Subject: A window cleaning robot for our household range

Hello,

We make small household appliances and want to add a window cleaning robot, for people in flats who can't safely reach the outside of their glass. The owner sets it on the pane and starts it. It then travels over the pane by itself, wets the glass and wipes it. The wiping cloths must come off for washing without tools.

It has to work on upright panes, single or double glazed, from one side only. The owner holds it out of a window in one hand, so we want no more than 320 x 170 mm, 90 mm off the glass, and 1.3 kg without water. It should carry at least 40 ml of water and keep wetting the glass whichever way the body points. Reckon with half an hour's use a week for five years, splashed with tap water throughout.

Safety comes first. If the mains fails, the robot must stay on the glass for at least 15 minutes and sound an alarm. It is also tied to a 4 mm rope that bears 80 kg, and its own fixing must bear the same 785 N. It must pass IEC 60335-1.

It runs from our present adapter, 24 V and 3 A, which ends in a 5.5 x 2.5 mm barrel plug. It must also obey our infrared remote and our Bluetooth phone app.

We plan 100,000 a year, at a factory cost of 30 US dollars without adapter, rope and remote.

We have our own tool room, presses, plastics and rubber moulding, die casting, machining, tube and wire work, painting, sewing and electronics assembly. Our regular suppliers cover castings, extrusions, springs, gears, motors, pumps, bearings, cells, textiles and fasteners.

Please send us a design with your reasons.

Kind regards,
Product management, home care

**Design reasoning**

**Loads on the glass**

I allow 1.15 kg dry and 50 ml of water: 1.2 x 9.81 = 11.8 N down the pane. For a damp cloth on glass I take a friction of 0.5, so the robot must be pressed on with at least 24 N. I aim for 60 N on mains, and about twice the bare need on the backup supply.

**Design decisions**

1. **Holding on from one side: suction.** Magnets need a second half behind the pane, which the brief rules out. At 3 kPa, the 51 mm radius inside each pad's ring gives 24.5 N. The falling pressure under the ring brings this to about 30 N a pad.

2. **Travelling on glass it has just wetted: two turning pads.** A crawler is the real alternative. In 170 mm of width, two 25 mm belts leave 120 mm for wiping. The belts run on wet glass, and the suction chamber still needs its own sliding seal. With two round pads, the cloths wipe, seal and drive. One pad grips as the pivot while the other spins and scrubs, then they change over.
   - The pads are 141 mm across on axes 146 mm apart, so they clear each other by 4.6 mm. The body follows them: 290 x 150 mm.
   - One damp pad holds 0.5 x 30 = 15 N, or 0.5 x 30 x 0.06 = 0.9 N m. At 35° from upright the body asks 11.8 N and 11.8 x 0.073 x sin 35° = 0.49 N m together. (11.8/15)² + (0.49/0.9)² = 0.92, below 1. For the weight alone, swings of about 35° from upright therefore just hold, if the assumed friction proves true on glass.

3. **One fan for two pads.** It stands midway, over a round chamber with a window to each disc. A second fan would add a motor, a driver and a balancing step, against the cost aim.
   - Blades 64 mm across at 24,000 rpm reach 80 m/s. I estimate 3 kPa at 2 l/s of leakage, for 22 W at the shaft and 30 W from the supply.
   - Half the speed would need 128 mm blades. The gear cases begin 39 mm from the fan's axis, and the housing already has a radius of 38 mm.
   - The exhaust rises in a flue along the motor, cools it, and leaves under the panel's rim between two fences. So the damp air doesn't cross the boards.

4. **Turning a pad and holding it still.** For the drives I take a higher friction of 0.6, to be safe. Scrubbing then takes 0.6 x 30 N x 0.06 m = 1.1 N m, and about 1.5 N m on dry, grippy glass.
   - An upright planetary gearmotor stacks a 38 mm motor, 5 mm of terminals and some 25 mm of gearbox on a floor 18 mm up. That is 86 mm before wires and cover, against a limit of 90, and it needs a brake.
   - I lay a brushed 24 V motor flat. A single-start worm turns a 65-tooth wheel, whose 10-tooth pinion turns a 60-tooth gear: 390 to 1. This gives 8 mN m x 390 x 0.45 = 1.4 N m at 19 rpm, and 2.3 N m at the current limit.
   - The worm's lead angle is 4.9°, so it holds without a brake while the mesh's friction stays above about 0.08. An efficiency of 45% implies about 0.09, so holding in fresh grease must be tested. Five years of use come to 130 hours, which lets the cost aim choose brushed motors. A gyro measures the swing, so there are no encoders.
   - At 2.3 N m the teeth carry 2.3/0.030 = 77 N over 7.2 mm of face, about 35 MPa in the acetal pinion, whose fatigue life I must still calculate. The worm's thrust, 2.3/(6 x 0.0196) = 20 N, goes into a 683 ball bearing.
   - The 8 mm stainless shaft runs in two sintered bushes. An acetal washer takes the 30 N of suction.

5. **Sealing a turning disc, and freeing its cloth.** A silicone lip under the tray slides on each disc, and the vacuum draws it down. The cloth sits on a ring that snaps onto the disc with six catches. Pointed dogs find the disc's 96 splines at any angle, so the owner needn't line anything up.

6. **Wetting the glass in any attitude.** A pump needs a hose and a pickup that stays under water while the body turns. Instead, a vibrating mesh at each side of the waist is fed from its own 25 ml tank. A felt frame along all four walls always dips in the water. The fillers are underneath, 12 mm clear of the pads.

7. **Hanging from the rope.** A plastic eyelet alone would carry 785 N on a thin lug. A hidden 2.4 mm plate of stainless spring steel takes the pull to two ribbed screw towers. Beyond its 6 mm eye the plate shears at 785/(2 x 2.7 x 2.4) = 61 MPa. Between the towers it bends at no more than (785 x 52/4)/(2.4 x 14.4²/6) = 123 MPa; even annealed, 301 yields at about 205 MPa. With a 1.2 mm plate each tower would see 392/(9.4 x 1.2) = 35 MPa, close to what ABS bears; 2.4 mm brings this down to 392/(9.4 x 2.4) = 17 MPa. The bending at the towers' feet has still to be worked out.

8. **Living on 3 A, and without it.** With the fan and both drives at their limits, the robot draws 1.55 + 2 x 0.6 + 0.1 = 2.85 A.
   - A 14.8 V, 500 mAh pack feeds the fan, the electronics and the buzzer when the mains fails, but not the drives. At 21,000 rpm the vacuum is 3 x (21/24)² = 2.3 kPa, which presses with 46 N and grips with 23 N against 11.8 N. At 1.4 A it lasts 0.5/1.4 h = 21 minutes.
   - The buzzer faces the pane over two slots in the floor. The foam ring that holds it also keeps splashes out of the body.
   - A full-size battery for the drives as well would add mass and cost that the adapter makes needless.

9. **Wires past the fan.** The main board lies over one drive and the pack over the other. The Bluetooth module sits at the board's outer edge, away from the motors. The wires between board and pack run in guides on the tanks' lids. No wire crosses a turning joint. The supply lead leaves under the panel's end, held by its moulded grommet. The cover's two leads have service loops, so the robot opens with everything connected.

**How it is made**

- *Injection moulding:* at 100,000 a year it suits all the structural plastics. Walls are about 2 mm, with 1° of draft and 0.6° on ribs. The two drives are the same unit half a turn apart, as are the two tanks, so one design of tool serves both places.
- *ABS:* tray, shell, rim, discs and tanks. The tanks' lids and nozzles are welded on ultrasonically.
- *PA6-GF30:* gear cases, output gears, fan housing and impeller, which need stiffness or see heat.
- *PC:* the panel, in a black that lets infrared through.
- *PP:* the cloths' rings, whose catches must bend many times.
- *Acetal:* worm wheels, moulded with a plain rim and then hobbed true to the bore.
- *Metal:* turned brass worms, turned and milled shafts, a stamped eye plate.
- *Soft parts:* moulded silicone seals and caps; die-cut foam and felt; formed and sewn cloths.
- *Bought:* motors, bearings, bushes, clips, atomisers, buzzer, Bluetooth module, pack, lead, connectors and screws.

**Order of assembly**

1. Build the drives: bushes, pin, bearing, motor with worm, shaft, gear, wheel, grease, lid.
2. Screw the fan motor to its housing, press on the welded impeller and balance it.
3. Screw drives, duct cover and fan to the tray over their gaskets. Test for leaks.
4. Fit the welded tanks, eye plate, buzzer, boards, pack and vacuum tube.
5. Fit lead, rim, button, panel and button board to the shell. Plug in the harnesses with the shell lying alongside, then close it with six screws from below.
6. Fit caps, seals, discs and pads.

For service, the pads peel off by hand and six screws open the body.

**Check against the brief**

| Target | Verdict |
|---|---|
| Single and double glazing, one side | Holding on either, from one side: met by calculation, 15 N on one damp pad against 11.8 N. Travel while scrubbing: missed, as the gripping pad has 0.55 N m left against up to 1.1 N m. How to halve the spinning pad's suction must be worked out |
| 320 x 170 x 90 mm | Met: 290 x 150 x 80.5 mm, button included |
| 1.3 kg dry | Met by estimate: 1.15 kg |
| 40 ml, any attitude | Volume met: 50 ml. Wetting missed: the mist leaves parallel to the pane, so too little may reach the glass. Before release both nozzles must lean toward the glass, at an angle to be found by spraying, and the felt and tank wall behind them must follow. Feed at low level is to be tested |
| Cloths off without tools | Met: only six 0.45 mm catches and an elastic hem hold them. The peeling force is to be tested |
| 130 hours, splashed | To be tested: brushes, lip seals, boards |
| 15 minutes without mains, alarm | 21 minutes by calculation; to be tested with an aged pack, as must how well the buzzer is heard indoors |
| 4 mm rope, 785 N at the eyelet | Rope: met by the 6 mm eye. Strength to be tested: the steel is ample and the plate presses on the ABS towers with only 17 MPa, but the bending at their feet isn't worked out yet |
| IEC 60335-1 | To be tested |
| 24 V, 3 A, 5.5 x 2.5 plug | Plug: met by a socket of 5.6 mm with a 2.45 mm pin. Current: about 2.9 A at most, but the tolerances of the current limits must be added to the sum |
| Remote and app | App: to be tested; the Bluetooth module sits on the main board. Remote: missed from indoors with the robot outside, as the receiver on the button board faces away from the pane. A second one must face the glass |
| 100,000 a year | Not shown: the processes suit it, but press hours and cavities must be worked out |
| 30 dollars | Not costed, and to be priced before release; one fan, brushed motors, no brakes, encoders or pump serve it |

**Trade-offs and open points**

- Scrubbing puts a reaction of up to about 1.1 N m on the gripping pad, which beside the weight has only √(1 - 0.62) x 0.9 = 0.55 N m left. The control must choose the direction of spin so that the weight offsets part of it, and the pad may still slip. Before release, a way must therefore be found to halve the spinning pad's suction, which then asks 0.6 x 15 x 0.06 = 0.54 N m, and to restore it when the mains fails. That leaves next to no margin, so the suction may have to fall further. It will add cost. This is the first thing to try on glass.
- Dry, grippy glass takes the drives slightly past their rated torque. This stays open: the control must cut such spells short, by a time to be found from the motors' heating.
- The pack can't move the robot. After a power cut it waits to be fetched. Nobody may have to lean out for it: the owner must be able to draw it in by the rope from indoors, against up to 1.5/(30 x 0.06) x 46 + 11.8 = 50 N on a dry pane, which has to be tried before release.
- The button stops the drives, but there is no separate emergency stop.
- The owner has two tanks to fill.

The model doesn't have three of the things named above yet: nozzles that lean toward the glass, a way to halve the spinning pad's suction, and an infrared receiver that faces the glass.

design.py (build123d, millimetres) builds the pieces and their assembly, and ends with product, the parts list, where each made piece names the folder of its shop programs. Its other words: bodies: what moves as one, the first standing still; joins: how the copies of a body hold; joints: a tree, each at 0 in the pose drawn; stops: copies that meet at the end of a range; couples: gears, screws, belts and cables; followers: pushed along until they touch; cables: drawn only; order: each copy with the way it comes from, and how far; show: about six seconds of the product at work; stands: false if it is held, hung or bolted down; mounted: what a wall, door or bench holds; yearly: how many are made in a year; spec: the ratings, loads, sizes and flows of such a product; drives: what moves each axis; tools: tool points with their payload. Part 1 of 3:

FILE: design.py
import math

from build123d import *

# Pieces are built with x across the body, y along it toward the button, and z up from the glass.

# ---- Body outline: half length, radius of the ends, half width in the middle
BODY = (145, 75, 69.5)
SHELL_FOOT = (145, 75, 68.7)
PANEL = (94, 36, 39.5)
DISC_Y = 73  # each disc axis from the middle
DRAFT = 1
SEAT_DRAFT = 0.6  # ribs, bores and slots

# ---- Heights above the glass
FLOOR_Z = 16
WALL = 2
FLOOR_TOP = FLOOR_Z + WALL
RIM_Z = 38
LEDGE_Z = 41
DECK_Z = 72
TOP_Z = 80

# ---- Screws
SCREW_D, SCREW_L, SCREW_PILOT, SCREW_CLEAR = 2.9, 9.5, 2.3, 3.2
SMALL_D, SMALL_L, SMALL_PILOT, SMALL_CLEAR = 2.2, 6.5, 1.75, 2.5
BOSS_D, SMALL_BOSS_D = 6.2, 4.8
EAR_R, EAR_T = 4.2, 1.8
WELL_D = 6.4  # takes a screw's head, or a boss

# ---- Shell: rows of height and outline
SHELL_WALL = 2.2
DECK_UNDER = DECK_Z - SHELL_WALL
LIP_Z = RIM_Z - 2
DOME = [(LEDGE_Z, 142.8, 72.8, 66.6), (46, 141, 71, 65.4), (51, 136.5, 67.5, 63), (55.5, 129, 61.5, 59.5), (59, 119, 54, 55.5),
        (62, 107, 46, 50.5), (65, 98, 39.5, 45), (68.5, 93, 36, 40), (DECK_Z, 91, 34, 37.5)]
ROOM = [(LEDGE_Z, 140.5, 70.5, 64.4), (46, 138.3, 68.4, 63), (50.5, 133.4, 64.7, 60.7), (54.5, 125.6, 58.7, 57.4), (57.5, 116, 52, 53.8),
        (60.5, 104.4, 44, 48.6), (63.5, 96.1, 37.7, 43.2), (66.5, 91.9, 34.4, 39.1), (DECK_UNDER, 89.5, 32.4, 36.1)]
EYE_Y, EYE_D, EYE_LUG = -138, 6, 4.7
EYE_RECESS = [(0, EYE_Y, 5), (0, EYE_Y - 12, 7)]
END_SCREWS = [(x, y) for x in (-26, 26) for y in (-128, 128)]
EYE_SCREWS = [(x, y) for x, y in END_SCREWS if y < 0]
EYE_PLATE, EYE_PLATE_T = [(0, EYE_Y, 5.7), *[(x, y, 7.4) for x, y in EYE_SCREWS[::-1]]], 2.4
EYE_PLATE_Z = RIM_Z - EYE_PLATE_T
WAIST_SCREWS = [(59, -38), (-59, 38)]
PANEL_SCREWS = [(x, y) for x in (-20, 20) for y in (-70, 70)]
PANEL_BOSS_Z = 68
PACK_RIB_X = 12
SPRUE_AT, SPRUE_D = (0, -31), 3.4

# ---- Panel, rim and button
PANEL_T, RIM_WIDTH = 2, 1.4
PANEL_UNDER = TOP_Z - PANEL_T
RIM_WIDEST_Z, RIM_TOP, RIM_OVERHANG = 76, 79.7, 2
VENT_Y, VENT_L, VENT_H = (-45, -27, -9, 9, 27, 45), 14, 3.2
FENCE_Y, FENCE_T = (-36, 19.8), 1.3
BUTTON_Y, BUTTON_D = 57.5, 17
SWITCH_TRAVEL, SWITCH_PRELOAD, BUTTON_SPARE = 1.2, 0.3, 0.4  # the stem holds the plunger part way in; the shell's ring lies beyond the stroke
BUTTON_TRAVEL = SWITCH_TRAVEL - SWITCH_PRELOAD
BUTTON_FLANGE_D, BUTTON_FLANGE_T = 20, 1.2
DECK_RING_TOP = PANEL_UNDER - BUTTON_FLANGE_T - BUTTON_TRAVEL - BUTTON_SPARE
STEM = (5, 1.8)
SYMBOL_R, SYMBOL_W, SYMBOL_DEPTH = 4.9, 0.9, 0.4
LAMP_Y, RECEIVER_Y, WINDOW_D = 34.5, 22.5, 1.2
RECEIVER_PART_Y, LIGHT_SLOT_R = 25.1, 3.2

# ---- Lead
LEAD_D, LEAD_Z = 3.5, 74
GROMMET_Y, GROMMET = -83.5, (7, 5, 5.9)
PLUG_AT, PLUG_LEAN = (10, -154.5, 72), 16
PLUG_RELIEF, PLUG_GRIP, PLUG_L, PLUG_D, SLEEVE_D = 11.5, 35, 42, 12, 8
SOCKET_BORE, SOCKET_PIN, SOCKET_DEPTH = 5.6, 2.45, 9.5  # takes a 5.5 x 2.5 DC barrel, 5 A
SLEEVE_Z = PLUG_L - SOCKET_DEPTH - 1
DIMPLE_Z, DIMPLE_ANGLE = 38.5, 50  # the dent in the sleeve
MIDDLE_Z = 196

# ---- Chassis
WALL_LEAN = 2.5
SEAL_IN, SEAL_OUT, SEAL_RIB, SEAL_RIB_Z = 49, 52, 1.5, 14
AIR_WINDOW_R = 47
FLOOR_RIBS, FLOOR_RIB_T, FLOOR_RIB_Z, FLOOR_HUB_R = 6, 1.2, 13.2, 10
CHAMBER_R, CHAMBER_TOP = 34, 26
TAP_AT, TAP_TOP, TAP_L = (37, -50), 32, 7
SPIGOT_D, SPIGOT_BORE = 3.3, 1.3
TOWER_D, EYE_RIB_T, EYE_GUSSET = WELL_D + 3, 1.6, 14
GRILLE_R, GRILLE_W, GRILLE_ANGLES = (58, 62), 1.6, (129.5, 137.5)
BUZZER_D, BUZZER_H, BUZZER_SEAL_T, BUZZER_SEAL_IN = 14, 7, 1, 5.6  # the seal's ring encloses the grille
BUZZER_Z = FLOOR_TOP + BUZZER_SEAL_T

# ---- Fan
GASKET_T, GASKET_IN, GASKET_OUT = 2, 33.4, 36.6
COVER_Z = CHAMBER_TOP + 1.4
HOUSING_Z = COVER_Z + EAR_T
HOUSING_R, HOUSING_TOP = 38, 47
FAN_EAR_R, FAN_EAR_ANGLES = 43.5, (39, 141, 219, 321)
FLUE = [(24, 0, 13.3), (0, 0, 21.7), (-24, 0, 13.3), (0, 0, 21.7)]  # the exhaust's way, round the motor
FLUE_WALL, FLUE_TOP, SKIRT_Z, SKIRT_WALL = 1.4, 55, 52, 1
OUTLET_R, TONGUE_R, TONGUE_ANGLE = 26, 34.5, 31
FAN_RPM, FAN_LEAD_Z = 24000, 51
IMPELLER_R, EYE_R, EYE_WALL, EYE_GAP, BLADES = 32.8, 9.5, 1.2, 0.5, 9
BLADE_SPINE = [(11.6, 0), (21.5, 36), (31.4, 53)]  # radius, and angle behind the nose
SHROUD_Z, BACK_Z, IMPELLER_T, BLADE_SEAT, LAND_R, LAND_H = 31, 40, 1.4, 0.5, 29.5, 0.8
BLADE_Z, HUB_TOP = SHROUD_Z + IMPELLER_T - BLADE_SEAT, BACK_Z + 3.5
FAN_D, FAN_L, FAN_SHAFT, FAN_SHAFT_Z, FAN_SPIGOT, FAN_PCD = 36, 24, 3.17, 35, 13, 25
KNURL_D, KNURL_L, KNURL_RIDGES = 3.35, 6, 12

# ---- Disc drive, about its own output axis
GEAR_MODULE, GEAR_TEETH, PINION_TEETH, PINION_SHIFT = 1, 60, 10, 0.42
WORM_MODULE, WHEEL_TEETH, WORM_PITCH_D, WHEEL_BACKLASH = 0.6, 65, 7, 0.1
LEAD_ANGLE = math.degrees(math.asin(WORM_MODULE / WORM_PITCH_D))  # also the wheel's helix angle
WHEEL_MODULE = WORM_MODULE / math.cos(math.radians(LEAD_ANGLE))
WORM_LEAD, WHEEL_PITCH_D = math.pi * WHEEL_MODULE, WHEEL_MODULE * WHEEL_TEETH
WHEEL_LEAD = math.pi * WHEEL_PITCH_D / math.tan(math.radians(LEAD_ANGLE))
PRESSURE_ANGLE = 20
WHEEL_ANGLE = 43.5
WHEEL_REACH = GEAR_MODULE * (GEAR_TEETH + PINION_TEETH) / 2
WHEEL_X, WHEEL_Y = WHEEL_REACH * math.cos(math.radians(WHEEL_ANGLE)), WHEEL_REACH * math.sin(math.radians(WHEEL_ANGLE))
MOTOR_X, MOTOR_Y, MOTOR_Z = WHEEL_X + (WHEEL_PITCH_D + WORM_PITCH_D) / 2, 4.5, 34
MOTOR_D, MOTOR_L, MOTOR_CAP, MOTOR_TABS, MOTOR_SHAFT, MOTOR_SHAFT_L, MOTOR_BOSS, MOTOR_SCREW_X, MOTOR_TAB_X, MOTOR_TAB_T = 27.7, 37.8, 5.5, 5, 2.3, 12, 10, 8, 9.1, 0.4
MOTOR_SCREW = (2.5, 5, 4.7, 1.4, 1.5)  # thread, length, head, its height and key; the low head clears the worm wheel
CAPACITOR_D, CAPACITOR_T, CAPACITOR_LEAD, CAPACITOR_Z = 5, 2.4, 0.5, -42.2  # behind the motor's end cap
BULKHEAD_T, BULKHEAD_TOP = 2.2, 41.6
WORM_START = 2.8  # from the motor's face
WORM_HUB_D, WORM_HUB_L, WORM_THREAD_END, WORM_NECK_D, WORM_SHOULDER, WORM_L = 5.2, 11.5, 22, 4.2, 27.2, 32
WORM_OD, WORM_ROOT_D = WORM_PITCH_D + 2 * WORM_MODULE, WORM_PITCH_D - 2.5 * WORM_MODULE
WORM_GROOVE_TIP = 0.4
WORM_SPARE = 0.6  # beyond the shaft's tip: the press stops on the motor's face, with the rotor in the middle of its end play
WORM_BORE, WORM_BORE_L, WORM_DRILL, WORM_DRILL_L = MOTOR_SHAFT - 0.02, MOTOR_SHAFT_L - WORM_START + WORM_SPARE, 2, 10.4
BEARING_BORE, BEARING_D, BEARING_W, BEARING_RACES = 3, 7, 3, (4.3, 4.6)  # ball bearing 683; its balls and shields are drawn as part of the outer ring
WORM_PILOT_D, WORM_CLIP_D, WORM_CLIP_T, WORM_CLIP_GROOVE_W = BEARING_BORE - 0.01, 1.9, 0.5, 0.55
BEARING_Y = MOTOR_Y + WORM_START + WORM_SHOULDER + BEARING_W / 2
PEDESTAL, PEDESTAL_R, PEDESTAL_TOP, PEDESTAL_SLOT = (9.6, 5.4), 1.5, 37, 5.4
CASE_WALL, CASE_Z, SPLIT_Z, LID_TOP = 1.8, 19, 28, 42
CASE_OUTLINE = [(0, 0, 33.8), (62, -30.8, 3), (57, 6, 8), (49, 36.5, 7), (WHEEL_X, WHEEL_Y, 22.7)]
CASE_EARS = [(-27.2, 27.2, 135), (-23.6, -30.3, 232), (27, -38.4, 270), (37, 49.8, 82)]  # place, and the way it points
CASE_PEGS = [(2.5, 41.3, 115), (63, 22.6, 17)]
LID_POSTS, LID_RIB_TOP = [(-29.5, 0), (29.5, -14), (29.5, 30), (-6, 30)], 43.2
HUMP_R = 16.2
CASE_BOSS_D, CASE_BOSS_TOP = 16, 22
CASE_GASKET_T, CASE_GASKET_IN, CASE_GASKET_OUT = 1.5, CASE_BOSS_D / 2 + 0.2, 12
LOWER_BUSH, UPPER_BUSH, BUSH_FLANGE_T = (8, 12, 8, 16), (6, 10, 6, 14), 2  # bore, outside, length, flange
UPPER_BUSH_Z = 36
PIN_D, PIN_L, PIN_Z = 4, 22, 19.4
GEAR_HUB_Z, GEAR_Z, GEAR_TOP, GEAR_HUB_TOP = 22.2, 23.1, 30.6, 31
GEAR_GATE_AT, GEAR_GATE_D = (7.5, 0), 3
PINION_Z, WHEEL_Z, WHEEL_TOP, WHEEL_HUB, WHEEL_RIM_R = 23.4, 31, 37, 0.4, 16.4
HEX_AF, HEX_Z, HEX_TOP = 12, 8, 13
SHAFT_D, SHAFT_FLATS, SHAFT_STEP_Z, JOURNAL_D, SHAFT_TOP = 7.96, 6.2, 33.5, 5.96, 39.6
CLIP_Z, CLIP_D, CLIP_T, CLIP_GROOVE_W = 31.1, 6, 0.7, 0.75
DISC_THREAD, DISC_THREAD_L, DISC_DRILL_L = 3, 8, 10.5

# ---- Disc, ring and cloth
PAD_R, CLOTH_T, HEM_R = 71, 3, 58.5
RING_R, RING_T, RING_TOP, RING_COLLAR_TOP, RING_ROUND = PAD_R - CLOTH_T, 1.8, 9.5, 12.8, 2
RING_WIDEST_Z = RING_TOP - 1.3
DISC_R, DISC_TOP, DISC_HUB_Z, DISC_FOOT_Z, DISC_HUB_R = 55.4, 11, 6, 3.7, 8.8
CATCHES, CATCH_ANGLE, CATCH_SLOT, CATCH_R, CATCH_GRIP, COLLAR_T = 6, 10, 1.2, 56, 0.45, 1.2
SOLE_R, SOLE_TOP = 51, CLOTH_T + RING_T
SPOKES, SPOKE_T = 12, 1.4
SPLINES, DOGS, DOG_W, DOG_TOP = 96, 24, 1.75, 8.8
PIPS, PIP_RADII, PIP_D, PIP_H = 36, (54, 63), 1.6, 1.2
CLOTH_STRETCH, ELASTIC_D = 0.3, 2
SEAL_SQUEEZE, LIP_PRESS = 0.2, 0.5

# ---- Spray
NOZZLE_W, NOZZLE_H = 21, RIM_Z - FLOOR_TOP
NOZZLE_X, NOZZLE_Z = 64.6, FLOOR_TOP + NOZZLE_H / 2
NOZZLE_FRONT_T, NOZZLE_BORE = 3.9, 7.6
MESH_D, MESH_Z, MESH_T, MESH_RING_D, MESH_RING_T = 16, 1.3, 0.6, 17.4, 2.4
NOZZLE_WIRE_Y = 6
TANK_X, TANK, TANK_R, TANK_WALL, TANK_TOP = 51.2, (23.6, 62), 5, 1.5, 42.5  # 25 ml behind each nozzle
TANK_LID_TOP = TANK_TOP + TANK_WALL
TANK_SCREWS = [(TANK_X, y) for y in (-21, 21)]
FILLER_AT, FILLER_D, FILLER_BORE, FILLER_Z = (TANK_X, 0), 10, 7, 14.6
O_RING_D, O_RING_SEAT_D, O_RING_SEAT_H = 1.5, 13.8, 1.2
WICK, WICK_R, WICK_W, WICK_T, WICK_PRESS = (19.2, 57.6), 3, 5, 4, 0.3
WICK_Z, WICK_TIP_X = NOZZLE_Z - WICK_T / 2, NOZZLE_X + MESH_Z + WICK_PRESS
WICK_PINS = [(TANK_X + s * (WICK[0] - WICK_W) / 2, y) for s in (-1, 1) for y in (-14, 14)]
BREATHER_AT, BREATHER_D, PATCH_D, PATCH_T = (56, 0), 1.5, 8, 0.2
GUIDE_X, GUIDE_Y, GUIDE_H = (40.5, 50.5), 12, 6
DIRECTOR_W, DIRECTOR_H, DIRECTOR_FLANK = 0.5, 0.4, 30  # the ridge that melts in an ultrasonic weld
TUBE_D, TUBE_BORE = 4.5, 2.5

# ---- Boards and battery
BOARD_T = 1.6
MAIN_Z, MAIN_X, MAIN_Y, MAIN_CORNER = 47.5, (-34, 36), (42, 114), 9
MAIN_HOLES = [(x, y + DISC_Y) for x, y in LID_POSTS]
BLUETOOTH, BLUETOOTH_AT = (10, 16, 2.2), (12, MAIN_Y[1] - 8)
SPRAY_Z, SPRAY_X, SPRAY_Y = 23, (42, 62), (-102, -46)
SPRAY_HOLES = [(52, -62), (52, -98)]
SENSOR_AT, SENSOR_W, SENSOR_H, SENSOR_PORT_L = (52, -72), 7, 3.5, 5
KEY_Z, KEY_X, KEY_Y = 62.9, (-13, 13), (21, 65)
KEY_HOLES = [(-9.5, BUTTON_Y), (9.5, BUTTON_Y), (9.5, 30)]
SWITCH_W, SWITCH_BODY_H, SWITCH_H, PLUNGER_D, PLUNGER_Z = 6, 3.5, 5, 3.5, 2.7
PACK, PACK_Y, TAPE, TAPE_R = (52, 58, 15), -71, (42, 42, 1), 3
# JST series: pitch, width beyond the pins, height, pins to mouth, pins to back, amperes
JST = {"PH": (2, 3.9, 4.8, 6.25, 1.35, 2), "XH": (2.5, 4.9, 6.1, 9.2, 2.3, 3), "VH": (3.96, 3.9, 8.5, 13.4, 2, 10)}
UPRIGHT_T, UPRIGHT_H, UPRIGHT_PINS = 4.5, 6, 0.55  # a top-entry PH header: thickness, height, and its pins off the middle
PLUG_OUT = 2.2
# Sockets: series, ways, middle of the mouth, and its turn from facing -y; those of the spray board face up
MAIN_SOCKETS = {"supply": ("VH", 2, MAIN_X[0], 55, -90), "battery": ("XH", 3, -12.3, MAIN_Y[0], 0), "fan": ("XH", 4, 0, MAIN_Y[0], 0),
                "spray": ("PH", 7, 18, MAIN_Y[0], 0), "motor A": ("PH", 2, 31.5, MAIN_Y[0], 0), "motor B": ("PH", 2, -30.3, MAIN_Y[0], 0),
                "keys": ("PH", 7, MAIN_X[0], 87, -90), "buzzer": ("PH", 2, -12, MAIN_Y[1], 180)}
SPRAY_SOCKETS = {"main": ("PH", 7, 52, -49.5, 0), "right": ("PH", 2, 58, -56, 0), "left": ("PH", 2, 46, -56, 0)}
KEY_SOCKETS = {"main": ("PH", 7, KEY_X[0], 43, -90)}

ON_BASE = (Align.CENTER, Align.CENTER, Align.MIN)
CENTRE = [(0, 0)]
CUT = Mode.SUBTRACT


def polar(r, angle):
    return r * math.cos(math.radians(angle)), r * math.sin(math.radians(angle))


def lean(height, draft=DRAFT):
    return abs(height) * math.tan(math.radians(draft))


def both_drives(places):
    """Places about a drive's axis, in the body, for the two drives half a turn apart."""
    return [(s * p[0], s * (p[1] + DISC_Y)) for s in (1, -1) for p in places]


def rounded(at, size, r):
    """The corner circles of an oblong."""
    return [(at[0] + s * (size[0] / 2 - r), at[1] + t * (size[1] / 2 - r), r) for s, t in ((1, -1), (1, 1), (-1, 1), (-1, -1))]


def both_sides(places):
    return [(s * x, s * y) for s in (1, -1) for x, y in places]


DISC_AXES = both_drives(CENTRE)
FAN_EARS = [polar(FAN_EAR_R, a) for a in FAN_EAR_ANGLES]
BUZZER_AT = both_drives([polar(sum(GRILLE_R) / 2, sum(GRILLE_ANGLES) / 2)])[0]
TANK_OUTLINE = rounded((TANK_X, 0), TANK, TANK_R)
NOZZLE_FACE = Plane((NOZZLE_X, 0, NOZZLE_Z), x_dir=(0, 1, 0), z_dir=(1, 0, 0))


def plan(z, half, end, middle, inset=0):
    """The body's outline: two round ends joined by tangent arcs, waisted or barrelled."""
    half, end, middle = half - inset, end - inset, middle - inset
    touch = 2 * math.atan((end - middle) / (half - end))
    x, y = end * math.cos(touch), half - end - end * math.sin(touch)
    arcs = [((x, y), (0, half), (-x, y)), ((-x, y), (-middle, 0), (-x, -y)), ((-x, -y), (0, -half), (x, -y)), ((x, -y), (middle, 0), (x, y))]
    return Face(Wire([Edge.make_three_point_arc(*[(*p, z) for p in arc]) for arc in arcs]))


def belt(z, circles, inset=0):
    """The outline of a belt drawn tight, anticlockwise, round circles (x, y, r)."""
    pairs = list(zip(circles, circles[1:] + circles[:1]))
    ways = [math.atan2(b[1] - a[1], b[0] - a[0]) - math.acos((a[2] - b[2]) / math.dist(a[:2], b[:2])) for a, b in pairs]
    on = lambda c, way: (c[0] + (c[2] - inset) * math.cos(way), c[1] + (c[2] - inset) * math.sin(way), z)
    edges = []
    for k, (a, b) in enumerate(pairs):
        wrap = (ways[k] - ways[k - 1]) % math.tau
        edges += [Edge.make_three_point_arc(on(a, ways[k - 1]), on(a, ways[k] - wrap / 2), on(a, ways[k])), Edge.make_line(on(a, ways[k]), on(b, ways[k]))]
    return Face(Wire(edges))


def belt_prism(circles, z0, z1, inset=0, draft=DRAFT, mode=Mode.ADD):
    """From z0 to z1, narrowing by the draft."""
    return loft([belt(z0, circles, inset), belt(z1, circles, inset + lean(z1 - z0, draft))], ruled=True, mode=mode)


def lug(x, y, way, r, reach=6):
    """A lug of radius r, running back from (x, y) against the way it points."""
    back = polar(reach, way)
    return [(x, y, r), (x - back[0], y - back[1], r)]


def pegs(places, z0, z1, d, draft=SEAT_DRAFT, mode=Mode.ADD):
    """Round bosses or holes, d across at z0 and narrowing toward z1."""
    ends = [d / 2, d / 2 - lean(z1 - z0, draft)][::1 if z1 > z0 else -1]
    with Locations(*[(x, y, min(z0, z1)) for x, y in places]):
        if draft:
            Cone(*ends, abs(z1 - z0), align=ON_BASE, mode=mode)
        else:
            Cylinder(d / 2, abs(z1 - z0), align=ON_BASE, mode=mode)


def bars(places, z0, z1, size, draft=SEAT_DRAFT, mode=Mode.ADD):
    """Oblong ribs or slots, of that size at z0 and narrowing toward z1."""
    for x, y in places:
        ends = [(z0, 0), (z1, 2 * lean(z1 - z0, draft))]
        loft([Face.make_rect(size[0] - less, size[1] - less, Plane((x, y, z))) for z, less in ends], ruled=True, mode=mode)


def turned(points, places=CENTRE, mode=Mode.ADD):
    """A profile of (radius, z) points, revolved at each place."""
    for x, y in places:
        profile = Face(Wire.make_polygon([(x + r, y, z) for r, z in points]))
        revolve(profile, Axis((x, y, 0), (0, 0, 1)), mode=mode)


def ring(inner, outer, z0, z1, places=CENTRE, draft=0, mode=Mode.ADD):
    """A round wall between two radii at z0, thinning toward z1."""
    less = lean(z1 - z0, draft)
    turned([(inner, z0), (outer, z0), (outer - less, z1), (inner + less, z1)], places, mode)


def mouths(places, z, d, way, size=0.4):
    """Lead-in chamfers for holes that run from z in the direction way (1 up, -1 down)."""
    turned([(0, z), (d / 2 + size, z), (d / 2 - 0.1, z + way * (size + 0.1)), (0, z + way * (size + 0.1))], places, CUT)


def pilots(places, z0, z1, d):
    """Cored holes for thread-forming screws, which enter at z0."""
    pegs(places, z0, z1, d + 0.05, 0.5, CUT)
    mouths(places, z0, d, 1 if z1 > z0 else -1, 0.35)


def pointed_tooth(inner, outer, root, point, width):
    """A radial tooth on +x, that width at its root, with a sharp ridge at the height point."""
    flank = point + math.copysign(0.7 * width, root - point)
    half = [(width / 2, root), (width / 2 - lean(flank - root, SEAT_DRAFT), flank)]
    outline = [*half, (0, point), *[(-y, z) for y, z in half[::-1]]]
    ends = [Face(Wire.make_polygon([(r + side * lean(z - root), y, z) for y, z in outline])) for r, side in ((inner, 1), (outer, -1))]
    return loft(ends, ruled=True, mode=Mode.PRIVATE)


def teeth(z, module, count, shift, backlash, stub=0):
    """An involute gear's outline, with a tooth on +x; stub comes off the tips."""
    angle = math.radians(PRESSURE_ANGLE)
    pitch = module * count / 2
    base, tip, root = pitch * math.cos(angle), pitch + module * (1 + shift) - stub, pitch - module * (1.25 - shift)
    involute = lambda a: math.tan(a) - a
    half = lambda r: (math.pi / 2 + 2 * shift * math.tan(angle) - backlash / module) / count + involute(angle) - involute(math.acos(min(base / r, 1)))
    at = lambda r, a: Vector(r * math.cos(a), r * math.sin(a), z)
    low = max(base, root)
    radii = [low + (tip - low) * k / 4 for k in range(5)]
    edges = []
    for k in range(count):
        a, step = k * math.tau / count, math.tau / count
        edges += [Edge.make_spline([at(r, a - half(r)) for r in radii]), Edge.make_three_point_arc(at(tip, a - half(tip)), at(tip, a), at(tip, a + half(tip))),
                  Edge.make_spline([at(r, a + half(r)) for r in radii[::-1]]),
                  Edge.make_three_point_arc(at(root, a + half(low)), at(root, a + step / 2), at(root, a + step - half(low)))]
        if root < base:
            edges += [Edge.make_line(at(root, a + s * half(low)), at(low, a + s * half(low))) for s in (1, -1)]
    return Face(Wire(edges))


# ---------------------------------------------------------------- Covers

def make_shell():
    with BuildPart() as room:
        loft([plan(*row) for row in ROOM])
        loft([plan(*ROOM[0]), plan(LIP_Z - 1, *ROOM[0][1:], -0.2)], ruled=True)
        belt_prism(EYE_RECESS, RIM_Z, DECK_Z, -SHELL_WALL, -2, CUT)
        pegs(END_SCREWS + WAIST_SCREWS, RIM_Z, DECK_Z, BOSS_D, -SEAT_DRAFT, CUT)
        pegs(PANEL_SCREWS, PANEL_BOSS_Z - WALL, DECK_Z, WELL_D + 3.2, -DRAFT, CUT)
        pegs(KEY_HOLES, KEY_Z + BOARD_T, DECK_Z, SMALL_BOSS_D, -SEAT_DRAFT, CUT)
        bars([(x, PACK_Y) for x in (-PACK_RIB_X, PACK_RIB_X)], LID_RIB_TOP + TAPE[2] + PACK[2] + 0.4, DECK_Z, (1.1, 46), -SEAT_DRAFT, CUT)
        # ribs brace the two bosses by the eyelet, and hold the eye plate down
        bars([(x, y - 2) for x, y in EYE_SCREWS], RIM_Z, DECK_Z, (1.1, 18), -SEAT_DRAFT, CUT)
        bars(EYE_SCREWS, RIM_Z, DECK_Z, (18, 1.1), -SEAT_DRAFT, CUT)
        # skirt that enters the fan's flue, with its lead-in
        belt_prism(FLUE, SKIRT_Z + 0.8, DECK_Z, FLUE_WALL + 0.15, -SEAT_DRAFT, CUT)
        belt_prism(FLUE, SKIRT_Z + 0.8, SKIRT_Z, FLUE_WALL + 0.15, 25, CUT)
    with BuildPart() as shell:
        extrude(plan(RIM_Z, *SHELL_FOOT), LEDGE_Z - RIM_Z)
        fillet(shell.edges().group_by(Axis.Z)[-1], 0.6)
        loft([plan(*row) for row in DOME])
        # lip inside the chassis wall, broken at the tanks and the eye plate
        loft([plan(RIM_Z, *BODY, WALL + 0.15), plan(LIP_Z, *BODY, WALL + 0.6)], ruled=True)
        bars(CENTRE, LIP_Z, RIM_Z, (160, TANK[1] + 2), 0, CUT)
        bars([(0, EYE_Y)], LIP_Z, RIM_Z, (72, 30), 0, CUT)
        add(room.part, mode=CUT)
        # rope eyelet
        belt_prism(EYE_RECESS, LEDGE_Z, DECK_Z, 0, -2, CUT)
        pegs([(0, EYE_Y)], RIM_Z, LEDGE_Z, EYE_D, 0, CUT)
        mouths([(0, EYE_Y)], LEDGE_Z, EYE_D, -1, 0.5)
        # screw bosses
        pilots(END_SCREWS, RIM_Z, 50.5, SCREW_PILOT)
        pilots(WAIST_SCREWS, RIM_Z, 53.7, SCREW_PILOT)
        pilots(KEY_HOLES, KEY_Z + BOARD_T, DECK_Z - 1.6, SMALL_PILOT)
        pegs(PANEL_SCREWS, PANEL_BOSS_Z, DECK_Z, WELL_D, -DRAFT, CUT)
        mouths(PANEL_SCREWS, DECK_Z, WELL_D, -1, 0.6)
        pegs(PANEL_SCREWS, PANEL_BOSS_Z - WALL, PANEL_BOSS_Z, SCREW_CLEAR, 0, CUT)
        # deck: the ring that keeps the button from tipping, its guide, the pocket for the lead's grommet, and openings
        ring(BUTTON_D / 2 - 0.3, BUTTON_FLANGE_D / 2 - 0.3, DECK_Z, DECK_RING_TOP, [(0, BUTTON_Y)], SEAT_DRAFT)
        bars([(0, BUTTON_Y)], DECK_UNDER, DECK_Z, (STEM[0] + 0.3, STEM[1] + 0.3), 0, CUT)
        bars([(0, GROMMET_Y)], DECK_Z, DECK_Z + 3, (GROMMET[0] + 3.2, GROMMET[1] + 3.2), 0)
        bars([(0, GROMMET_Y)], DECK_Z, DECK_Z + 3, (GROMMET[0] + 0.2, GROMMET[1] + 0.2), 0, CUT)
        bars([(0, GROMMET_Y)], DECK_Z, DECK_Z + 3, (LEAD_D + 0.7, GROMMET[1] + 4), 0, CUT)
        belt_prism([(0, -56, 4), (0, -70, 4)], DECK_UNDER, DECK_Z, 0, 0, CUT)
        belt_prism(FLUE, SKIRT_Z, DECK_Z, FLUE_WALL + 0.15 + SKIRT_WALL, SEAT_DRAFT, CUT)
        belt_prism([(0, y, LIGHT_SLOT_R) for y in (RECEIVER_PART_Y, LAMP_Y)], DECK_UNDER, DECK_Z, 0, 0, CUT)
        pegs([SPRUE_AT], DECK_Z, DECK_RING_TOP, SPRUE_D, 2)  # the gate's stub, hidden by the panel
    return shell.part


def rim_notches(mode=CUT):
    """Exhaust vents and the way out for the lead, in the foot of the panel's rim."""
    bars([(0, y) for y in VENT_Y], DECK_Z, DECK_Z + VENT_H, (2 * PANEL[2] + 4, VENT_L), 3, mode)
    bars([(0, -PANEL[0] + 2)], DECK_Z, RIM_WIDEST_Z, (LEAD_D + 1, 12), 3, mode)


def make_panel_rim():
    with BuildPart() as inside:
        loft([plan(DECK_Z, *PANEL, RIM_OVERHANG + 2.6), plan(PANEL_UNDER, *PANEL, RIM_WIDTH + 1.2)], ruled=True)
        # two fences keep the damp exhaust from the deck's other openings
        bars([(0, y) for y in FENCE_Y], DECK_Z, PANEL_UNDER, (2 * PANEL[2], FENCE_T), mode=CUT)
    with BuildPart() as rim:
        loft([plan(RIM_WIDEST_Z, *PANEL), plan(RIM_TOP, *PANEL, 0.1)], ruled=True)
        fillet(rim.edges().group_by(Axis.Z)[-1], 0.7)
        loft([plan(DECK_Z, *PANEL, RIM_OVERHANG), plan(RIM_WIDEST_Z, *PANEL)], ruled=True)
        add(inside.part, mode=CUT)
        extrude(plan(PANEL_UNDER, *PANEL, RIM_WIDTH), PANEL_T, mode=CUT)
        rim_notches()
    return rim.part


def make_panel():
    with BuildPart() as panel:
        extrude(plan(PANEL_UNDER, *PANEL, RIM_WIDTH + 0.15), PANEL_T)
        fillet(panel.edges().group_by(Axis.Z)[-1], 0.7)
        pegs(PANEL_SCREWS, PANEL_BOSS_Z, PANEL_UNDER, BOSS_D - 0.2, -SEAT_DRAFT)
        pilots(PANEL_SCREWS, PANEL_BOSS_Z, PANEL_UNDER, SCREW_PILOT + 0.1)
        pegs([(0, BUTTON_Y)], PANEL_UNDER, TOP_Z, BUTTON_D + 0.5, 0, CUT)
        mouths([(0, BUTTON_Y)], TOP_Z, BUTTON_D + 0.5, -1)
        pegs([(0, LAMP_Y), (0, RECEIVER_Y)], PANEL_UNDER, TOP_Z, WINDOW_D, 0, CUT)
    return panel.part


def make_button():
    top, foot = TOP_Z + 0.5, PANEL_UNDER - BUTTON_FLANGE_T
    with BuildPart() as button:
        pegs(CENTRE, PANEL_UNDER, top, BUTTON_D, DRAFT)
        fillet(button.edges().group_by(Axis.Z)[-1], 0.6)
        pegs(CENTRE, foot, PANEL_UNDER, BUTTON_FLANGE_D, 0)
        pegs(CENTRE, foot, top - 1.8, BUTTON_D - 3, DRAFT, CUT)
        bars(CENTRE, top - 1.8, KEY_Z + BOARD_T + SWITCH_H - SWITCH_PRELOAD, (STEM[0] + 0.1, STEM[1] + 0.1))
        # sunk standby symbol
        with BuildSketch(Plane.XY.offset(top)):
            SlotArc(Edge.make_circle(SYMBOL_R, start_angle=115, end_angle=425), SYMBOL_W)
            with Locations((0, 3.8)):
                SlotOverall(6.4, SYMBOL_W, rotation=90)
        extrude(amount=-SYMBOL_DEPTH, mode=CUT)
    return button.part


# ---------------------------------------------------------------- Chassis

def nozzle_notches(mode=CUT):
    bars([(s * (NOZZLE_X + 2), 0) for s in (1, -1)], FLOOR_TOP, RIM_Z, (8, NOZZLE_W + 0.2), -SEAT_DRAFT, mode)


def make_chassis():
    towers = END_SCREWS + WAIST_SCREWS
    case_screws = both_drives(CASE_EARS)
    with BuildPart() as room:
        loft([plan(FLOOR_TOP, *BODY, WALL + WALL_LEAN - 0.2), plan(RIM_Z, *BODY, WALL)], ruled=True)
        fillet(room.edges().group_by(Axis.Z)[0], 1)
        belt_prism(EYE_RECESS, RIM_Z, FLOOR_Z, -1.7, -DRAFT, CUT)
        # ribs under the eye plate tie its two towers to the wall, the rope's pocket and the floor
        for x, y in EYE_SCREWS:
            bars([(x, y - 8)], EYE_PLATE_Z, FLOOR_TOP, (EYE_RIB_T, 16), -SEAT_DRAFT, CUT)
            belt_prism([(x, y, EYE_RIB_T / 2), (0, EYE_Y + 2, EYE_RIB_T / 2)], EYE_PLATE_Z, FLOOR_TOP, 0, -SEAT_DRAFT, CUT)
            gusset = lambda z, reach, thick: belt(z, lug(x, y, math.copysign(65, x) - 90, thick / 2, TOWER_D / 2 + reach))
            loft([gusset(FLOOR_TOP, EYE_GUSSET, EYE_RIB_T + 0.4), gusset(EYE_PLATE_Z, -1, EYE_RIB_T)], ruled=True, mode=CUT)
    with BuildPart() as chassis:
        loft([plan(FLOOR_Z, *BODY, WALL_LEAN), plan(RIM_Z, *BODY)], ruled=True)
        fillet(chassis.edges().group_by(Axis.Z)[0], 2.5)
        add(room.part, mode=CUT)
        # eyelet lug, over a pocket for the rope
        belt_prism(EYE_RECESS, RIM_Z - EYE_LUG, FLOOR_Z - 1, 0.2, -DRAFT, CUT)
        pegs([(0, EYE_Y)], RIM_Z - EYE_LUG, RIM_Z, EYE_D, -DRAFT, CUT)
        belt_prism(EYE_PLATE, EYE_PLATE_Z, RIM_Z, -0.1, 0, CUT)
        nozzle_notches()
        # towers for the shell's screws
        pegs(towers, RIM_Z, FLOOR_TOP, TOWER_D, -DRAFT)
        pegs(towers, RIM_Z - WALL, FLOOR_Z, WELL_D, -DRAFT, CUT)
        pegs(towers, RIM_Z - WALL, RIM_Z, SCREW_CLEAR, 0, CUT)
        # vacuum chamber, with a window to each disc
        ring(CHAMBER_R, CHAMBER_R + WALL, FLOOR_TOP, CHAMBER_TOP, draft=DRAFT)
        with BuildSketch(Plane.XY.offset(FLOOR_Z)) as windows:
            with Locations(*DISC_AXES):
                Circle(AIR_WINDOW_R)
            Circle(CHAMBER_R - 0.3, mode=Mode.INTERSECT)
            fillet(windows.vertices().filter_by(lambda v: abs(v.X) > 10), 1)
        extrude(amount=WALL, mode=CUT)
        turned([(0, FLOOR_TOP), (2.4, FLOOR_TOP), (2.2, TAP_TOP - TAP_L), (SPIGOT_D / 2, TAP_TOP - TAP_L), (SPIGOT_D / 2 - 0.07, TAP_TOP - 0.6), (SPIGOT_D / 2 - 0.4, TAP_TOP),
                (0, TAP_TOP)], [TAP_AT])
        pegs([TAP_AT], TAP_TOP, FLOOR_Z, SPIGOT_BORE, -SEAT_DRAFT, CUT)
        # grooves for the disc seals, and holes for the gear cases
        for wall, side in ((SEAL_IN, 1), (SEAL_OUT, -1)):
            back = wall - side * SEAL_RIB
            turned([(back, FLOOR_Z), (wall, FLOOR_Z), (wall, SEAL_RIB_Z + 0.3), (wall - side * 0.3, SEAL_RIB_Z), (back + side * 0.05, SEAL_RIB_Z)], DISC_AXES)
        pegs(DISC_AXES, FLOOR_Z, FLOOR_TOP, CASE_BOSS_D + 0.3, 0, CUT)
        mouths(DISC_AXES, FLOOR_TOP, CASE_BOSS_D + 0.3, -1)
        # ribs that hold the floor against the vacuum
        ring(FLOOR_HUB_R, FLOOR_HUB_R + FLOOR_RIB_T, FLOOR_Z, FLOOR_RIB_Z, DISC_AXES)
        root, end = FLOOR_HUB_R + FLOOR_RIB_T / 2, SEAL_IN - SEAL_RIB / 2
        outline = [(root, FLOOR_Z), (root, FLOOR_RIB_Z), (end - 8, FLOOR_RIB_Z), (end - 1, SEAL_RIB_Z), (end, SEAL_RIB_Z), (end, FLOOR_Z)]
        rib = extrude(Face(Wire.make_polygon([(r, 0, z) for r, z in outline])), FLOOR_RIB_T / 2, both=True, mode=Mode.PRIVATE)
        with Locations(*DISC_AXES), PolarLocations(0, FLOOR_RIBS):
            add(rib)
        # bosses
        pegs(case_screws, SPLIT_Z - EAR_T, FLOOR_TOP, BOSS_D, -SEAT_DRAFT)
        pilots(case_screws, SPLIT_Z - EAR_T, FLOOR_TOP, SCREW_PILOT)
        pegs(FAN_EARS, COVER_Z, FLOOR_TOP, BOSS_D, -SEAT_DRAFT)
        pilots(FAN_EARS, COVER_Z, FLOOR_TOP, SCREW_PILOT)
        pegs(SPRAY_HOLES, SPRAY_Z, FLOOR_TOP, SMALL_BOSS_D, -SEAT_DRAFT)
        pilots(SPRAY_HOLES, SPRAY_Z, FLOOR_TOP - 0.6, SMALL_PILOT)
        # holes for the tanks, with a seat for the O-ring round each filler
        fillers = both_sides([FILLER_AT])
        pegs(both_sides(TANK_SCREWS), FLOOR_Z, FLOOR_TOP, SMALL_CLEAR, 0, CUT)
        pegs(fillers, FLOOR_Z, FILLER_Z + 0.2, O_RING_SEAT_D + 3, 20)
        pegs(fillers, FILLER_Z, FLOOR_TOP, FILLER_D + 0.3, 0, CUT)
        pegs(fillers, FLOOR_TOP - O_RING_SEAT_H, FLOOR_TOP, O_RING_SEAT_D, 0, CUT)
        # grille for the buzzer
        with BuildSketch(Plane.XY.offset(FLOOR_Z)):
            with Locations(DISC_AXES[0]):
                for r in GRILLE_R:
                    SlotArc(Edge.make_circle(r, start_angle=GRILLE_ANGLES[0], end_angle=GRILLE_ANGLES[1]), GRILLE_W)
        extrude(amount=WALL, mode=CUT)
    return chassis.part


def make_eye_plate():
    """Lies between chassis and shell, and takes the rope's pull from the eyelet to the two end towers."""
    with BuildPart() as plate:
        extrude(belt(EYE_PLATE_Z, EYE_PLATE), EYE_PLATE_T)
        pegs([(0, EYE_Y)], EYE_PLATE_Z, RIM_Z, EYE_D, 0, CUT)
        pegs(EYE_SCREWS, EYE_PLATE_Z, RIM_Z, TOWER_D + 0.2, 0, CUT)
    return plate.part


# ---------------------------------------------------------------- Fan

def fan_ears(z):
    for place, way in zip(FAN_EARS, FAN_EAR_ANGLES):
        extrude(belt(z, lug(*place, way, EAR_R, 8)), EAR_T)
    pegs(FAN_EARS, z, z + EAR_T, SCREW_CLEAR, 0, CUT)


def make_duct_gasket():
    with BuildPart() as gasket:
        ring(GASKET_IN, GASKET_OUT, 0, GASKET_T)
    return gasket.part


def make_duct_cover():
    with BuildPart() as cover:
        pegs(CENTRE, COVER_Z, HOUSING_Z, 2 * HOUSING_R, 0)
        fan_ears(COVER_Z)
        # groove for the gasket, spigot for the fan housing, and inlet
        ring(GASKET_IN - 1.4, GASKET_IN - 0.2, COVER_Z, COVER_Z - 2.8)
        ring(GASKET_OUT + 0.2, HOUSING_R - 0.2, COVER_Z, COVER_Z - 2.8)
        seat = HOUSING_R - CASE_WALL - 0.15
        turned([(seat - 1.4, HOUSING_Z), (seat, HOUSING_Z), (seat - 0.3, HOUSING_Z + 1.3), (seat - 1.4, HOUSING_Z + 1.3)])
        pegs(CENTRE, COVER_Z, HOUSING_Z, 2 * (EYE_R + EYE_WALL + EYE_GAP), 0, CUT)
    return cover.part


def fan_outlets():
    """Two windows in the housing's top, one at each end of the flue."""
    with BuildPart() as outlets:
        belt_prism(FLUE, HOUSING_TOP - 4.5, HOUSING_TOP, FLUE_WALL + 0.1)
        pegs(CENTRE, HOUSING_TOP - 4.5, HOUSING_TOP, 2 * OUTLET_R, -DRAFT, CUT)
    return outlets.part


def make_fan_housing():
    less = lean(HOUSING_TOP - HOUSING_Z)
    inner, ceiling = HOUSING_R - CASE_WALL, HOUSING_TOP - WALL
    outlets = fan_outlets()
    with BuildPart() as room:
        pegs(CENTRE, HOUSING_Z, ceiling, 2 * inner, DRAFT)
        fillet(room.edges().filter_by(GeomType.CIRCLE).sort_by(Axis.Z)[-1], 2)
        # a tongue behind each outlet turns the swirl up into it
        for way in (TONGUE_ANGLE, TONGUE_ANGLE + 180):
            belt_prism(lug(*polar(HOUSING_R, way), way, 0.6, HOUSING_R - TONGUE_R - 0.6), SHROUD_Z, ceiling, 0, -SEAT_DRAFT, CUT)
    with BuildPart() as housing:
        turned([(0, HOUSING_Z), (HOUSING_R, HOUSING_Z), (HOUSING_R - less, HOUSING_TOP), (0, HOUSING_TOP)])
        fillet(housing.edges().filter_by(GeomType.CIRCLE).sort_by(Axis.Z)[-1], 4)
        fan_ears(HOUSING_Z)
        # the flue leads the exhaust along the motor, which it cools, and past the electrics; it is notched for the motor's lead
        belt_prism(FLUE, HOUSING_TOP - 3, FLUE_TOP, 0, SEAT_DRAFT)
        belt_prism(FLUE, HOUSING_TOP, FLUE_TOP, FLUE_WALL, -SEAT_DRAFT, CUT)
        bars([(0, FLUE[1][2])], FAN_LEAD_Z - 0.8, FLUE_TOP, (6, 6), -5, CUT)
        add(room.part, mode=CUT)
        add(outlets, mode=CUT)
        pegs(CENTRE, ceiling, HOUSING_TOP, FAN_SPIGOT + 0.1, 0, CUT)
        mouths(CENTRE, HOUSING_TOP, FAN_SPIGOT + 0.1, -1)
        pegs([(s * FAN_PCD / 2, 0) for s in (1, -1)], ceiling, HOUSING_TOP, 3.4, 0, CUT)
    return housing.part


def blades(*sections, mode=Mode.ADD):
    """The backward-curved blades, between two sections of half thickness and height."""
    for k in range(BLADES):
        spine = Edge.make_three_point_arc(*[(*polar(r, k * 360 / BLADES - back), 0) for r, back in BLADE_SPINE])
        loft([Face(spine.offset_2d(half)).moved(Pos(0, 0, z)) for half, z in sections], ruled=True, mode=mode)


def make_impeller():
    """Blade tips at 80 m/s give 3.7 kPa without loss, and 3 kPa with the 2 l/s that leak through the cloths; that takes 22 W at the shaft.
    Once it is welded and pressed on, the fan is balanced to G6.3 by drilling the land on the back plate."""
    back = BACK_Z + IMPELLER_T
    with BuildPart() as impeller:
        pegs(CENTRE, BACK_Z, back, 2 * IMPELLER_R, 0)
        ring(LAND_R, IMPELLER_R - 0.5, back, back + LAND_H, draft=10)
        turned([(0, BLADE_Z), (1, BLADE_Z), (3, FAN_SHAFT_Z), (4, BACK_Z), (3.6, BACK_Z + 2), (3.4, HUB_TOP), (0, HUB_TOP)])
        blades((0.7, BACK_Z), (0.55, BLADE_Z))
        # the shaft stops on the floor of the bore
        pegs(CENTRE, FAN_SHAFT_Z, HUB_TOP, FAN_SHAFT - 0.03, 0, CUT)
        mouths(CENTRE, HUB_TOP, FAN_SHAFT - 0.03, -1)
    return impeller.part


def make_impeller_shroud():
    top, neck = SHROUD_Z + IMPELLER_T, EYE_R + EYE_WALL
    with BuildPart() as shroud:
        turned([(EYE_R + 0.3, COVER_Z + 0.4), (neck, COVER_Z + 0.4), (neck + 0.1, SHROUD_Z), (IMPELLER_R, SHROUD_Z), (IMPELLER_R, top), (EYE_R + 0.7, top), (EYE_R, SHROUD_Z)])
        # nine wedge grooves centre it on the blades' ends, and are the weld's shear joint, 0.2 tight a side
        blades((0.55, top), (0.35, BLADE_Z), mode=CUT)
    return shroud.part


def make_fan_motor():
    with BuildPart() as motor:
        pegs(CENTRE, 0, FAN_L, FAN_D, 0)
        fillet(motor.edges().filter_by(GeomType.CIRCLE), 1)
        pegs(CENTRE, -WALL, FAN_L + 1.5, FAN_SPIGOT, 0)
        pegs(CENTRE, 5, FAN_L - 5, 16.6, 0, CUT)
        pegs(CENTRE, -WALL, FAN_L + 1.5, FAN_SHAFT + 0.04, 0, CUT)
        pegs([(s * FAN_PCD / 2, 0) for s in (1, -1)], 0, 5, 3, 0, CUT)
        pegs([polar(12, a) for a in range(30, 360, 60)], FAN_L - 3, FAN_L, 4, 0, CUT)
    return motor.part


def make_fan_rotor():
    with BuildPart() as rotor:
        pegs(CENTRE, FAN_SHAFT_Z - HOUSING_TOP, FAN_L + 1.5, FAN_SHAFT, 0)
        chamfer(rotor.edges().filter_by(GeomType.CIRCLE), 0.3)
        pegs(CENTRE, 5.1, FAN_L - 5.1, 16, 0)
        # straight knurl, which bites into the impeller
        with BuildSketch(Plane.XY.offset(FAN_SHAFT_Z - HOUSING_TOP + 1.5)):
            with PolarLocations(KNURL_D / 2 - 0.25, KNURL_RIDGES):
                RegularPolygon(0.25, 4)
        extrude(amount=KNURL_L)
    return rotor.part


# ---------------------------------------------------------------- Disc drive

def case_lugs(z):
    for x, y, way in CASE_EARS:
        extrude(belt(z, lug(x, y, way, EAR_R)), EAR_T)
    for x, y, way in CASE_PEGS:
        extrude(belt(z, lug(x, y, way, 2.7, 4)), EAR_T)
    pegs([ear[:2] for ear in CASE_EARS], z, z + EAR_T, SCREW_CLEAR, 0, CUT)


def motor_seat(mode=CUT, reach=45):
    """The motor's trough, and the holes in the bulkhead for its boss and screws."""
    face = Plane((MOTOR_X, MOTOR_Y, MOTOR_Z), x_dir=(1, 0, 0), z_dir=(0, -1, 0))
    with Locations(face):
        Cone(MOTOR_D / 2 + 0.25, MOTOR_D / 2 + 0.25 + lean(reach, SEAT_DRAFT), reach, align=ON_BASE, mode=mode)
    with Locations(face.offset(-3)):
        Cylinder(MOTOR_BOSS / 2 + 0.05, 3, align=ON_BASE, mode=mode)
        with Locations((-MOTOR_SCREW_X, 0), (MOTOR_SCREW_X, 0)):
            Cylinder(1.4, 3, align=ON_BASE, mode=mode)

def make_gear_case():
    plate = CASE_Z + CASE_WALL
    wheel = [(WHEEL_X, WHEEL_Y)]
    with BuildPart() as case:
        belt_prism(CASE_OUTLINE, SPLIT_Z, CASE_Z)
        case_lugs(SPLIT_Z - EAR_T)
        belt_prism(CASE_OUTLINE, SPLIT_Z, plate, CASE_WALL, mode=CUT)
        turned([(0, SPLIT_Z), (1.1, SPLIT_Z), (1.1, SPLIT_Z + 1.4), (0.8, SPLIT_Z + EAR_T), (0, SPLIT_Z + EAR_T)], [peg[:2] for peg in CASE_PEGS])
        # seat of the lower bush
        pegs(CENTRE, CASE_Z, FLOOR_Z, CASE_BOSS_D, DRAFT)
        pegs(CENTRE, plate, CASE_BOSS_TOP, CASE_BOSS_D, 0)
        pegs(CENTRE, FLOOR_Z, CASE_BOSS_TOP, LOWER_BUSH[1] - 0.08, 0, CUT)
        mouths(CENTRE, FLOOR_Z, LOWER_BUSH[1], 1)
        # seat of the worm wheel's pin, which the lid's blind hole holds at its other end
        pegs(wheel, FLOOR_TOP, CASE_Z, 8, 0)
        pegs(wheel, plate, PINION_Z - WHEEL_HUB - 0.1, 8, 0)
        pegs(wheel, PIN_Z, PINION_Z, PIN_D - 0.04, 0, CUT)
        # motor bulkhead, tied by a rib to the pedestal of the worm's bearing
        bars([(MOTOR_X, MOTOR_Y - 19)], FLOOR_TOP, CASE_Z, (14, 38), 0)
        ends = [(z, width, BULKHEAD_T + math.copysign(lean(z - MOTOR_Z, SEAT_DRAFT), MOTOR_Z - z)) for z, width in ((plate, 25), (BULKHEAD_TOP, 23))]
        loft([Face.make_rect(width, thick, Plane((MOTOR_X, MOTOR_Y + thick / 2, z))) for z, width, thick in ends], ruled=True)
        belt_prism(rounded((MOTOR_X, BEARING_Y), PEDESTAL, PEDESTAL_R), PEDESTAL_TOP, plate, 0, -SEAT_DRAFT)
        bars([(MOTOR_X, (MOTOR_Y + BEARING_Y) / 2 - 0.5)], plate, SPLIT_Z + 0.5, (1.5, BEARING_Y - MOTOR_Y - 3))
        belt_prism(lug(MOTOR_X + PEDESTAL[0] / 2 + 0.9, BEARING_Y + 1.7, 16, 1.3, 1.5), SPLIT_Z, plate, 0, -SEAT_DRAFT)  # ties it to the wall
        # the bearing drops into a pocket whose two shoulders take the worm's thrust
        for width, length in ((BEARING_D + 0.02, BEARING_W + 0.06), (PEDESTAL_SLOT, 2 * PEDESTAL[1])):
            with BuildSketch(Plane.XZ.offset(-BEARING_Y)):
                with Locations((MOTOR_X, MOTOR_Z + 2)):
                    SlotCenterToCenter(4, width, rotation=90)
            extrude(amount=length / 2, both=True, mode=CUT)
        bars([(MOTOR_X, BEARING_Y)], PEDESTAL_TOP - 0.4, PEDESTAL_TOP, (BEARING_D + 0.02, BEARING_W + 0.06), -35, CUT)
        bars([(MOTOR_X, BEARING_Y)], MOTOR_Z, plate, (3, BEARING_W - 0.4), mode=CUT)
        motor_seat()
    return case.part


def hump(radius, rear, front, low):
    """The part above low of a round-nosed barrel about the motor's axis."""
    points = [(0, rear), (radius, rear), (radius, front - 2.4), (radius - 1.6, front - 0.6), (0, front)]
    profile = Face(Wire.make_polygon([(MOTOR_X, y, MOTOR_Z - r) for r, y in points]))
    barrel = Solid.revolve(profile, 360, Axis((MOTOR_X, 0, MOTOR_Z), (0, 1, 0)))
    return barrel.split(Plane.XY.offset(low))


def lid_notch(mode=CUT):
    """The way out for the motor's end cap."""
    inner = HUMP_R - CASE_WALL
    add(hump(inner, -45, MOTOR_Y + 4.4, MOTOR_Z + 1), mode=mode)
    bars([(MOTOR_X, -30)], MOTOR_Z + 1, SPLIT_Z, (2 * math.sqrt(inner**2 - 1), 30), -SEAT_DRAFT, mode)


def make_gear_case_lid():
    ceiling = LID_TOP - CASE_WALL
    wheel = [(WHEEL_X, WHEEL_Y)]
    with BuildPart() as lid:
        belt_prism(CASE_OUTLINE, SPLIT_Z, LID_TOP)
        fillet(lid.edges().group_by(Axis.Z)[-1], 1)
        add(hump(HUMP_R, -32.5, MOTOR_Y + 6.2, LID_TOP - 0.1))
        case_lugs(SPLIT_Z)
        belt_prism(CASE_OUTLINE, SPLIT_Z, ceiling, CASE_WALL, mode=CUT)
        lid_notch()
        pegs([peg[:2] for peg in CASE_PEGS], SPLIT_Z, SPLIT_Z + EAR_T, 2.3, 0, CUT)
        # grid of ribs, and posts for the main board or round the battery
        bars([(0, y) for y in (-17, 0, 17)], LID_TOP, LID_RIB_TOP, (50, 1.2), 0)
        bars([(x, 0) for x in (-17, 0, 17)], LID_TOP, LID_RIB_TOP, (1.2, 50), 0)
        pegs(CENTRE, LID_TOP, LID_RIB_TOP, 18, 0)
        pegs(CENTRE, LID_TOP, LID_RIB_TOP, 15, 0, CUT)
        pegs(LID_POSTS, MAIN_Z, LID_TOP, SMALL_BOSS_D, -SEAT_DRAFT)
        pilots(LID_POSTS, MAIN_Z, LID_TOP - 0.2, SMALL_PILOT)
        # seats of the upper bush and the pin, and the saddle that holds the worm's bearing down
        pegs(CENTRE, UPPER_BUSH_Z, ceiling, UPPER_BUSH[3], -DRAFT)
        pegs(CENTRE, UPPER_BUSH_Z, ceiling, UPPER_BUSH[1] - 0.08, 0, CUT)
        mouths(CENTRE, UPPER_BUSH_Z, UPPER_BUSH[1], 1)
        pegs(wheel, WHEEL_TOP + WHEEL_HUB + 0.2, ceiling, 7.6, 0)
        pegs(wheel, LID_TOP, LID_RIB_TOP - 0.2, 7, 0)
        pegs(wheel, WHEEL_TOP, PIN_Z + PIN_L + 0.2, PIN_D + 0.04, 0, CUT)
        mouths(wheel, WHEEL_TOP + WHEEL_HUB + 0.2, PIN_D, 1)
        bars([(MOTOR_X, BEARING_Y)], MOTOR_Z + 2.2, ceiling, (BEARING_D - 1, BEARING_W - 1), -SEAT_DRAFT)
        with Locations((MOTOR_X, BEARING_Y, MOTOR_Z)):
            Cylinder(BEARING_D / 2, BEARING_W, rotation=(90, 0, 0), mode=CUT)
    return lid.part


def make_case_gasket():
    with BuildPart() as gasket:
        ring(CASE_GASKET_IN, CASE_GASKET_OUT, 0, CASE_GASKET_T)
    return gasket.part


def make_worm():
    """Single start, right hand; the groove's middle crosses +x at the start of the thread. A shoulder and a clip pass its thrust to the bearing, both ways."""
    depth = (WORM_OD - WORM_ROOT_D) / 2 + 0.2
    root, half = WORM_ROOT_D / 2, WORM_GROOVE_TIP / 2
    flank = lean(depth, PRESSURE_ANGLE)
    hub, crest, neck, pilot, groove = WORM_HUB_D / 2, WORM_OD / 2, WORM_NECK_D / 2, WORM_PILOT_D / 2, WORM_SHOULDER + BEARING_W
    section = Face(Wire.make_polygon([(root, 0, -half), (root + depth, 0, -half - flank), (root + depth, 0, half + flank), (root, 0, half)]))
    turn = Solid.sweep(section, Edge.make_helix(WORM_LEAD, WORM_LEAD, root), is_frenet=True)
    with BuildPart() as worm:
        turned([(0, 0), (hub - 0.3, 0), (hub, 0.3), (hub, WORM_HUB_L), (crest, WORM_HUB_L), (crest, WORM_THREAD_END - 0.5), (crest - 0.5, WORM_THREAD_END), (neck, WORM_THREAD_END),
                (neck, WORM_SHOULDER), (pilot, WORM_SHOULDER), (pilot, WORM_L - 0.3), (pilot - 0.3, WORM_L), (0, WORM_L)])
        ring(WORM_CLIP_D / 2, neck, groove, groove + WORM_CLIP_GROOVE_W, mode=CUT)
        for k in range(-1, round((WORM_THREAD_END - WORM_HUB_L) / WORM_LEAD) + 1):
            add(turn.moved(Pos(0, 0, WORM_HUB_L + k * WORM_LEAD)), mode=CUT)
        turned([(0, 0), (WORM_BORE / 2 + 0.3, 0), (WORM_BORE / 2, 0.3), (WORM_BORE / 2, WORM_BORE_L), (WORM_DRILL / 2, WORM_BORE_L), (WORM_DRILL / 2, WORM_DRILL_L),
                (0, WORM_DRILL_L + 0.3 * WORM_DRILL)], mode=CUT)
    return worm.part


def make_worm_wheel(toothed=True):
    """Helical, right hand like its worm, with a tooth on +x halfway up. Both meshes are packed with a grease for plastics."""
    face = WHEEL_TOP - WHEEL_Z
    twist = 360 * face / WHEEL_LEAD
    with BuildPart() as wheel:
        if toothed:
            outline = teeth(WHEEL_Z, WHEEL_MODULE, WHEEL_TEETH, 0, WHEEL_BACKLASH).rotate(Axis.Z, -twist / 2)
            add(Solid.extrude_linear_with_rotation(outline, (0, 0, WHEEL_Z), (0, 0, face), twist))
        else:
            pegs(CENTRE, WHEEL_TOP, WHEEL_Z, WHEEL_PITCH_D + 2 * WORM_MODULE + 0.1, SEAT_DRAFT)
        extrude(teeth(PINION_Z, GEAR_MODULE, PINION_TEETH, PINION_SHIFT, 0.08, 0.1), WHEEL_Z - PINION_Z, dir=(0, 0, 1))
        pegs(CENTRE, WHEEL_TOP + WHEEL_HUB, PINION_Z - WHEEL_HUB, 7.5, DRAFT)
        ring(4.3, WHEEL_RIM_R, WHEEL_TOP, WHEEL_Z + 2.2, draft=2, mode=CUT)
        pegs(CENTRE, PINION_Z - WHEEL_HUB, WHEEL_TOP + WHEEL_HUB, PIN_D + 0.12, 0, CUT)
        mouths(CENTRE, PINION_Z - WHEEL_HUB, PIN_D + 0.12, 1)
    return wheel.part
